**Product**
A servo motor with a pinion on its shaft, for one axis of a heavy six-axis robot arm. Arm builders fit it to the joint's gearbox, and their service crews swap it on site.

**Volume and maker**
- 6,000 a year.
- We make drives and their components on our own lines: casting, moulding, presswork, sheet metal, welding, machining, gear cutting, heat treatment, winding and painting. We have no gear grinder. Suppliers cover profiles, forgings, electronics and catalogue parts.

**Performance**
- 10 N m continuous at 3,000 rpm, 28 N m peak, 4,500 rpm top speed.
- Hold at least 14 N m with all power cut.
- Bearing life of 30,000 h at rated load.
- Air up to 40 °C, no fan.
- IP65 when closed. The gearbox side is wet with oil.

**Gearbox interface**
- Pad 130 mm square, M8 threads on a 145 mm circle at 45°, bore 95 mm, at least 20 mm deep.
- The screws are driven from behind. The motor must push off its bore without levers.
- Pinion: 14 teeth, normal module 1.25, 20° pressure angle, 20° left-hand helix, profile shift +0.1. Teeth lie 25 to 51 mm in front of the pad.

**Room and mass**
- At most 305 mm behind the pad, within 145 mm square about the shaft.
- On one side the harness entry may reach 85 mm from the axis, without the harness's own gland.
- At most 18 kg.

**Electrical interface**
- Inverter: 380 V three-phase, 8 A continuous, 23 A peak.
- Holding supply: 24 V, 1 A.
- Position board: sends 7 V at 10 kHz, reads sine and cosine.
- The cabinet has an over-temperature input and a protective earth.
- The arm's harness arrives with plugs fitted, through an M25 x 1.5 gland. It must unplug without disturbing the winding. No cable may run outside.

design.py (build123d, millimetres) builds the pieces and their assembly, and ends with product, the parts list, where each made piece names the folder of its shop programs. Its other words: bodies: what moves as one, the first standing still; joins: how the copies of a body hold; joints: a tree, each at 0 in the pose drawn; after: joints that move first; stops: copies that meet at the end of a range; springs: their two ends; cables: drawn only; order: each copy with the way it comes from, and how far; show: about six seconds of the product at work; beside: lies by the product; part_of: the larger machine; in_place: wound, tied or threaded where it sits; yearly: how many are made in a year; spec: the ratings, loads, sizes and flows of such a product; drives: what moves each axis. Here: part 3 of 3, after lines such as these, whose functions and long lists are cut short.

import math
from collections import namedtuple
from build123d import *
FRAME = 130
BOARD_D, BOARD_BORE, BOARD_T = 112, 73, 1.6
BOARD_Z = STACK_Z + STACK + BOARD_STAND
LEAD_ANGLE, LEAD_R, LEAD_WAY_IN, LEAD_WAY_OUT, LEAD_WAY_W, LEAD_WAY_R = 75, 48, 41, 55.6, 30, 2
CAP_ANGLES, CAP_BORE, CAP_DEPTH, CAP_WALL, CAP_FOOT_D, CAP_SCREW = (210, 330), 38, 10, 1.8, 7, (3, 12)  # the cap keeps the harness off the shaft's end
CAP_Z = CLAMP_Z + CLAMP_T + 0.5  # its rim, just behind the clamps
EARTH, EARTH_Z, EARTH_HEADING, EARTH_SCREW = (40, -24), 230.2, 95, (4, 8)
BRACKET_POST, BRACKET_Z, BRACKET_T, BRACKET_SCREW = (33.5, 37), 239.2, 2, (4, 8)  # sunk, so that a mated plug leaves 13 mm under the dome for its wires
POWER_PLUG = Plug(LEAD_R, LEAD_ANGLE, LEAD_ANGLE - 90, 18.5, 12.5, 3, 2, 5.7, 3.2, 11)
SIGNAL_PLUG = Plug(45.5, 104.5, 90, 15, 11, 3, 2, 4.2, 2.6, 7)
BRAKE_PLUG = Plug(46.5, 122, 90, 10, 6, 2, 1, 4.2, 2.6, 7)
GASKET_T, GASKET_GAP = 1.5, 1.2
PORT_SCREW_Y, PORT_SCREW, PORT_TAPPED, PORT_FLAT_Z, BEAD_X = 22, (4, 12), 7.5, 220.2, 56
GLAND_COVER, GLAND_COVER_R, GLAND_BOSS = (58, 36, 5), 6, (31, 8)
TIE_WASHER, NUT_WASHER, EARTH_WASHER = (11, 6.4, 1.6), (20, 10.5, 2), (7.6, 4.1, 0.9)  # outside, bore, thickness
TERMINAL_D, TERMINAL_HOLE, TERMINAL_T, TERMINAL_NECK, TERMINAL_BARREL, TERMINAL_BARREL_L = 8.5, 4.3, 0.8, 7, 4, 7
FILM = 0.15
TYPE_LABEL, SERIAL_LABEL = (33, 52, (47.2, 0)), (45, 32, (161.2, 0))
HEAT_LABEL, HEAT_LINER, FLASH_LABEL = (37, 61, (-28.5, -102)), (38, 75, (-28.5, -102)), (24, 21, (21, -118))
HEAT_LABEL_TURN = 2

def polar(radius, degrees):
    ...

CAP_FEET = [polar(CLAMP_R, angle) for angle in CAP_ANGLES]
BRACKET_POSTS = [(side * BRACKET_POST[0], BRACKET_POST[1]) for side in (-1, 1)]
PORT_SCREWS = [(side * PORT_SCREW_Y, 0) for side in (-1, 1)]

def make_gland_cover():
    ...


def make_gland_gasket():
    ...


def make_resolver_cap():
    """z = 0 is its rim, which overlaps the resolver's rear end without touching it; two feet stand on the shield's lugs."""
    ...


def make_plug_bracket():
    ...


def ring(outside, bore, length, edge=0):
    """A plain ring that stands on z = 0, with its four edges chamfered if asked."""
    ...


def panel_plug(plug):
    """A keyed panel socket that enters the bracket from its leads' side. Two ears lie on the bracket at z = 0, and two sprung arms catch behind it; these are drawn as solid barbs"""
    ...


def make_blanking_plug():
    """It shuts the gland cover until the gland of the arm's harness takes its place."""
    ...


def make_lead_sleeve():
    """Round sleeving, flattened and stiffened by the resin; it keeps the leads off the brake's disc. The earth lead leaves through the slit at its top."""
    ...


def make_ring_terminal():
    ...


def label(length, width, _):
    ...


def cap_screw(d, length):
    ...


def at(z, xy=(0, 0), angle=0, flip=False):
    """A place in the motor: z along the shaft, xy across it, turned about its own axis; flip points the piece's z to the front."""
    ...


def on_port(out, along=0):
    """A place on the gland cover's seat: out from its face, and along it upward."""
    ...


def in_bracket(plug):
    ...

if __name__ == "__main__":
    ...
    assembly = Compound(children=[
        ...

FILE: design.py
        at(CAP_Z) * make_resolver_cap(),  # Resolver cap-1
        *[at(CAP_Z + CAP_WALL, p) * cap_screw(*CAP_SCREW) for p in CAP_FEET],  # Cap screw
        at(EARTH_Z, EARTH, EARTH_HEADING) * make_ring_terminal(),  # Earth terminal-1
        at(EARTH_Z + TERMINAL_T, EARTH) * ring(*EARTH_WASHER),  # Earth washer-1
        at(EARTH_Z + TERMINAL_T + EARTH_WASHER[2], EARTH) * cap_screw(*EARTH_SCREW),  # Earth screw-1
        at(BOARD_Z + BOARD_T, polar(LEAD_R, LEAD_ANGLE), POWER_PLUG.turn) * make_lead_sleeve(),  # Lead sleeve-1
        at(BRACKET_Z) * make_plug_bracket(),  # Plug bracket-1
        *[at(BRACKET_Z + BRACKET_T, p) * cap_screw(*BRACKET_SCREW) for p in BRACKET_POSTS],  # Bracket screw
        in_bracket(POWER_PLUG) * panel_plug(POWER_PLUG),  # Power plug-1
        in_bracket(SIGNAL_PLUG) * panel_plug(SIGNAL_PLUG),  # Signal plug-1
        in_bracket(BRAKE_PLUG) * panel_plug(BRAKE_PLUG),  # Brake plug-1
        on_port((GASKET_GAP - GASKET_T) / 2) * make_gland_gasket(),  # Gland gasket-1
        on_port(GASKET_GAP) * make_gland_cover(),  # Gland cover-1
        *[on_port(GASKET_GAP + GLAND_COVER[2], p[0]) * cap_screw(*PORT_SCREW) for p in PORT_SCREWS],  # Gland cover screw
        on_port(GASKET_GAP + GLAND_BOSS[1]) * make_blanking_plug(),  # Blanking plug-1
        Location((*TYPE_LABEL[2], FRAME)) * label(*TYPE_LABEL),  # Type label-1
        Location((*SERIAL_LABEL[2], FRAME)) * label(*SERIAL_LABEL),  # Serial label-1
        Location((*HEAT_LINER[2], 0), HEAT_LABEL_TURN) * label(*HEAT_LINER),  # Heat label liner-1
        Location((*HEAT_LABEL[2], FILM), HEAT_LABEL_TURN) * label(*HEAT_LABEL),  # Heat label-1
        Location((*FLASH_LABEL[2], 0)) * label(*FLASH_LABEL),  # Flash label-1
    ])
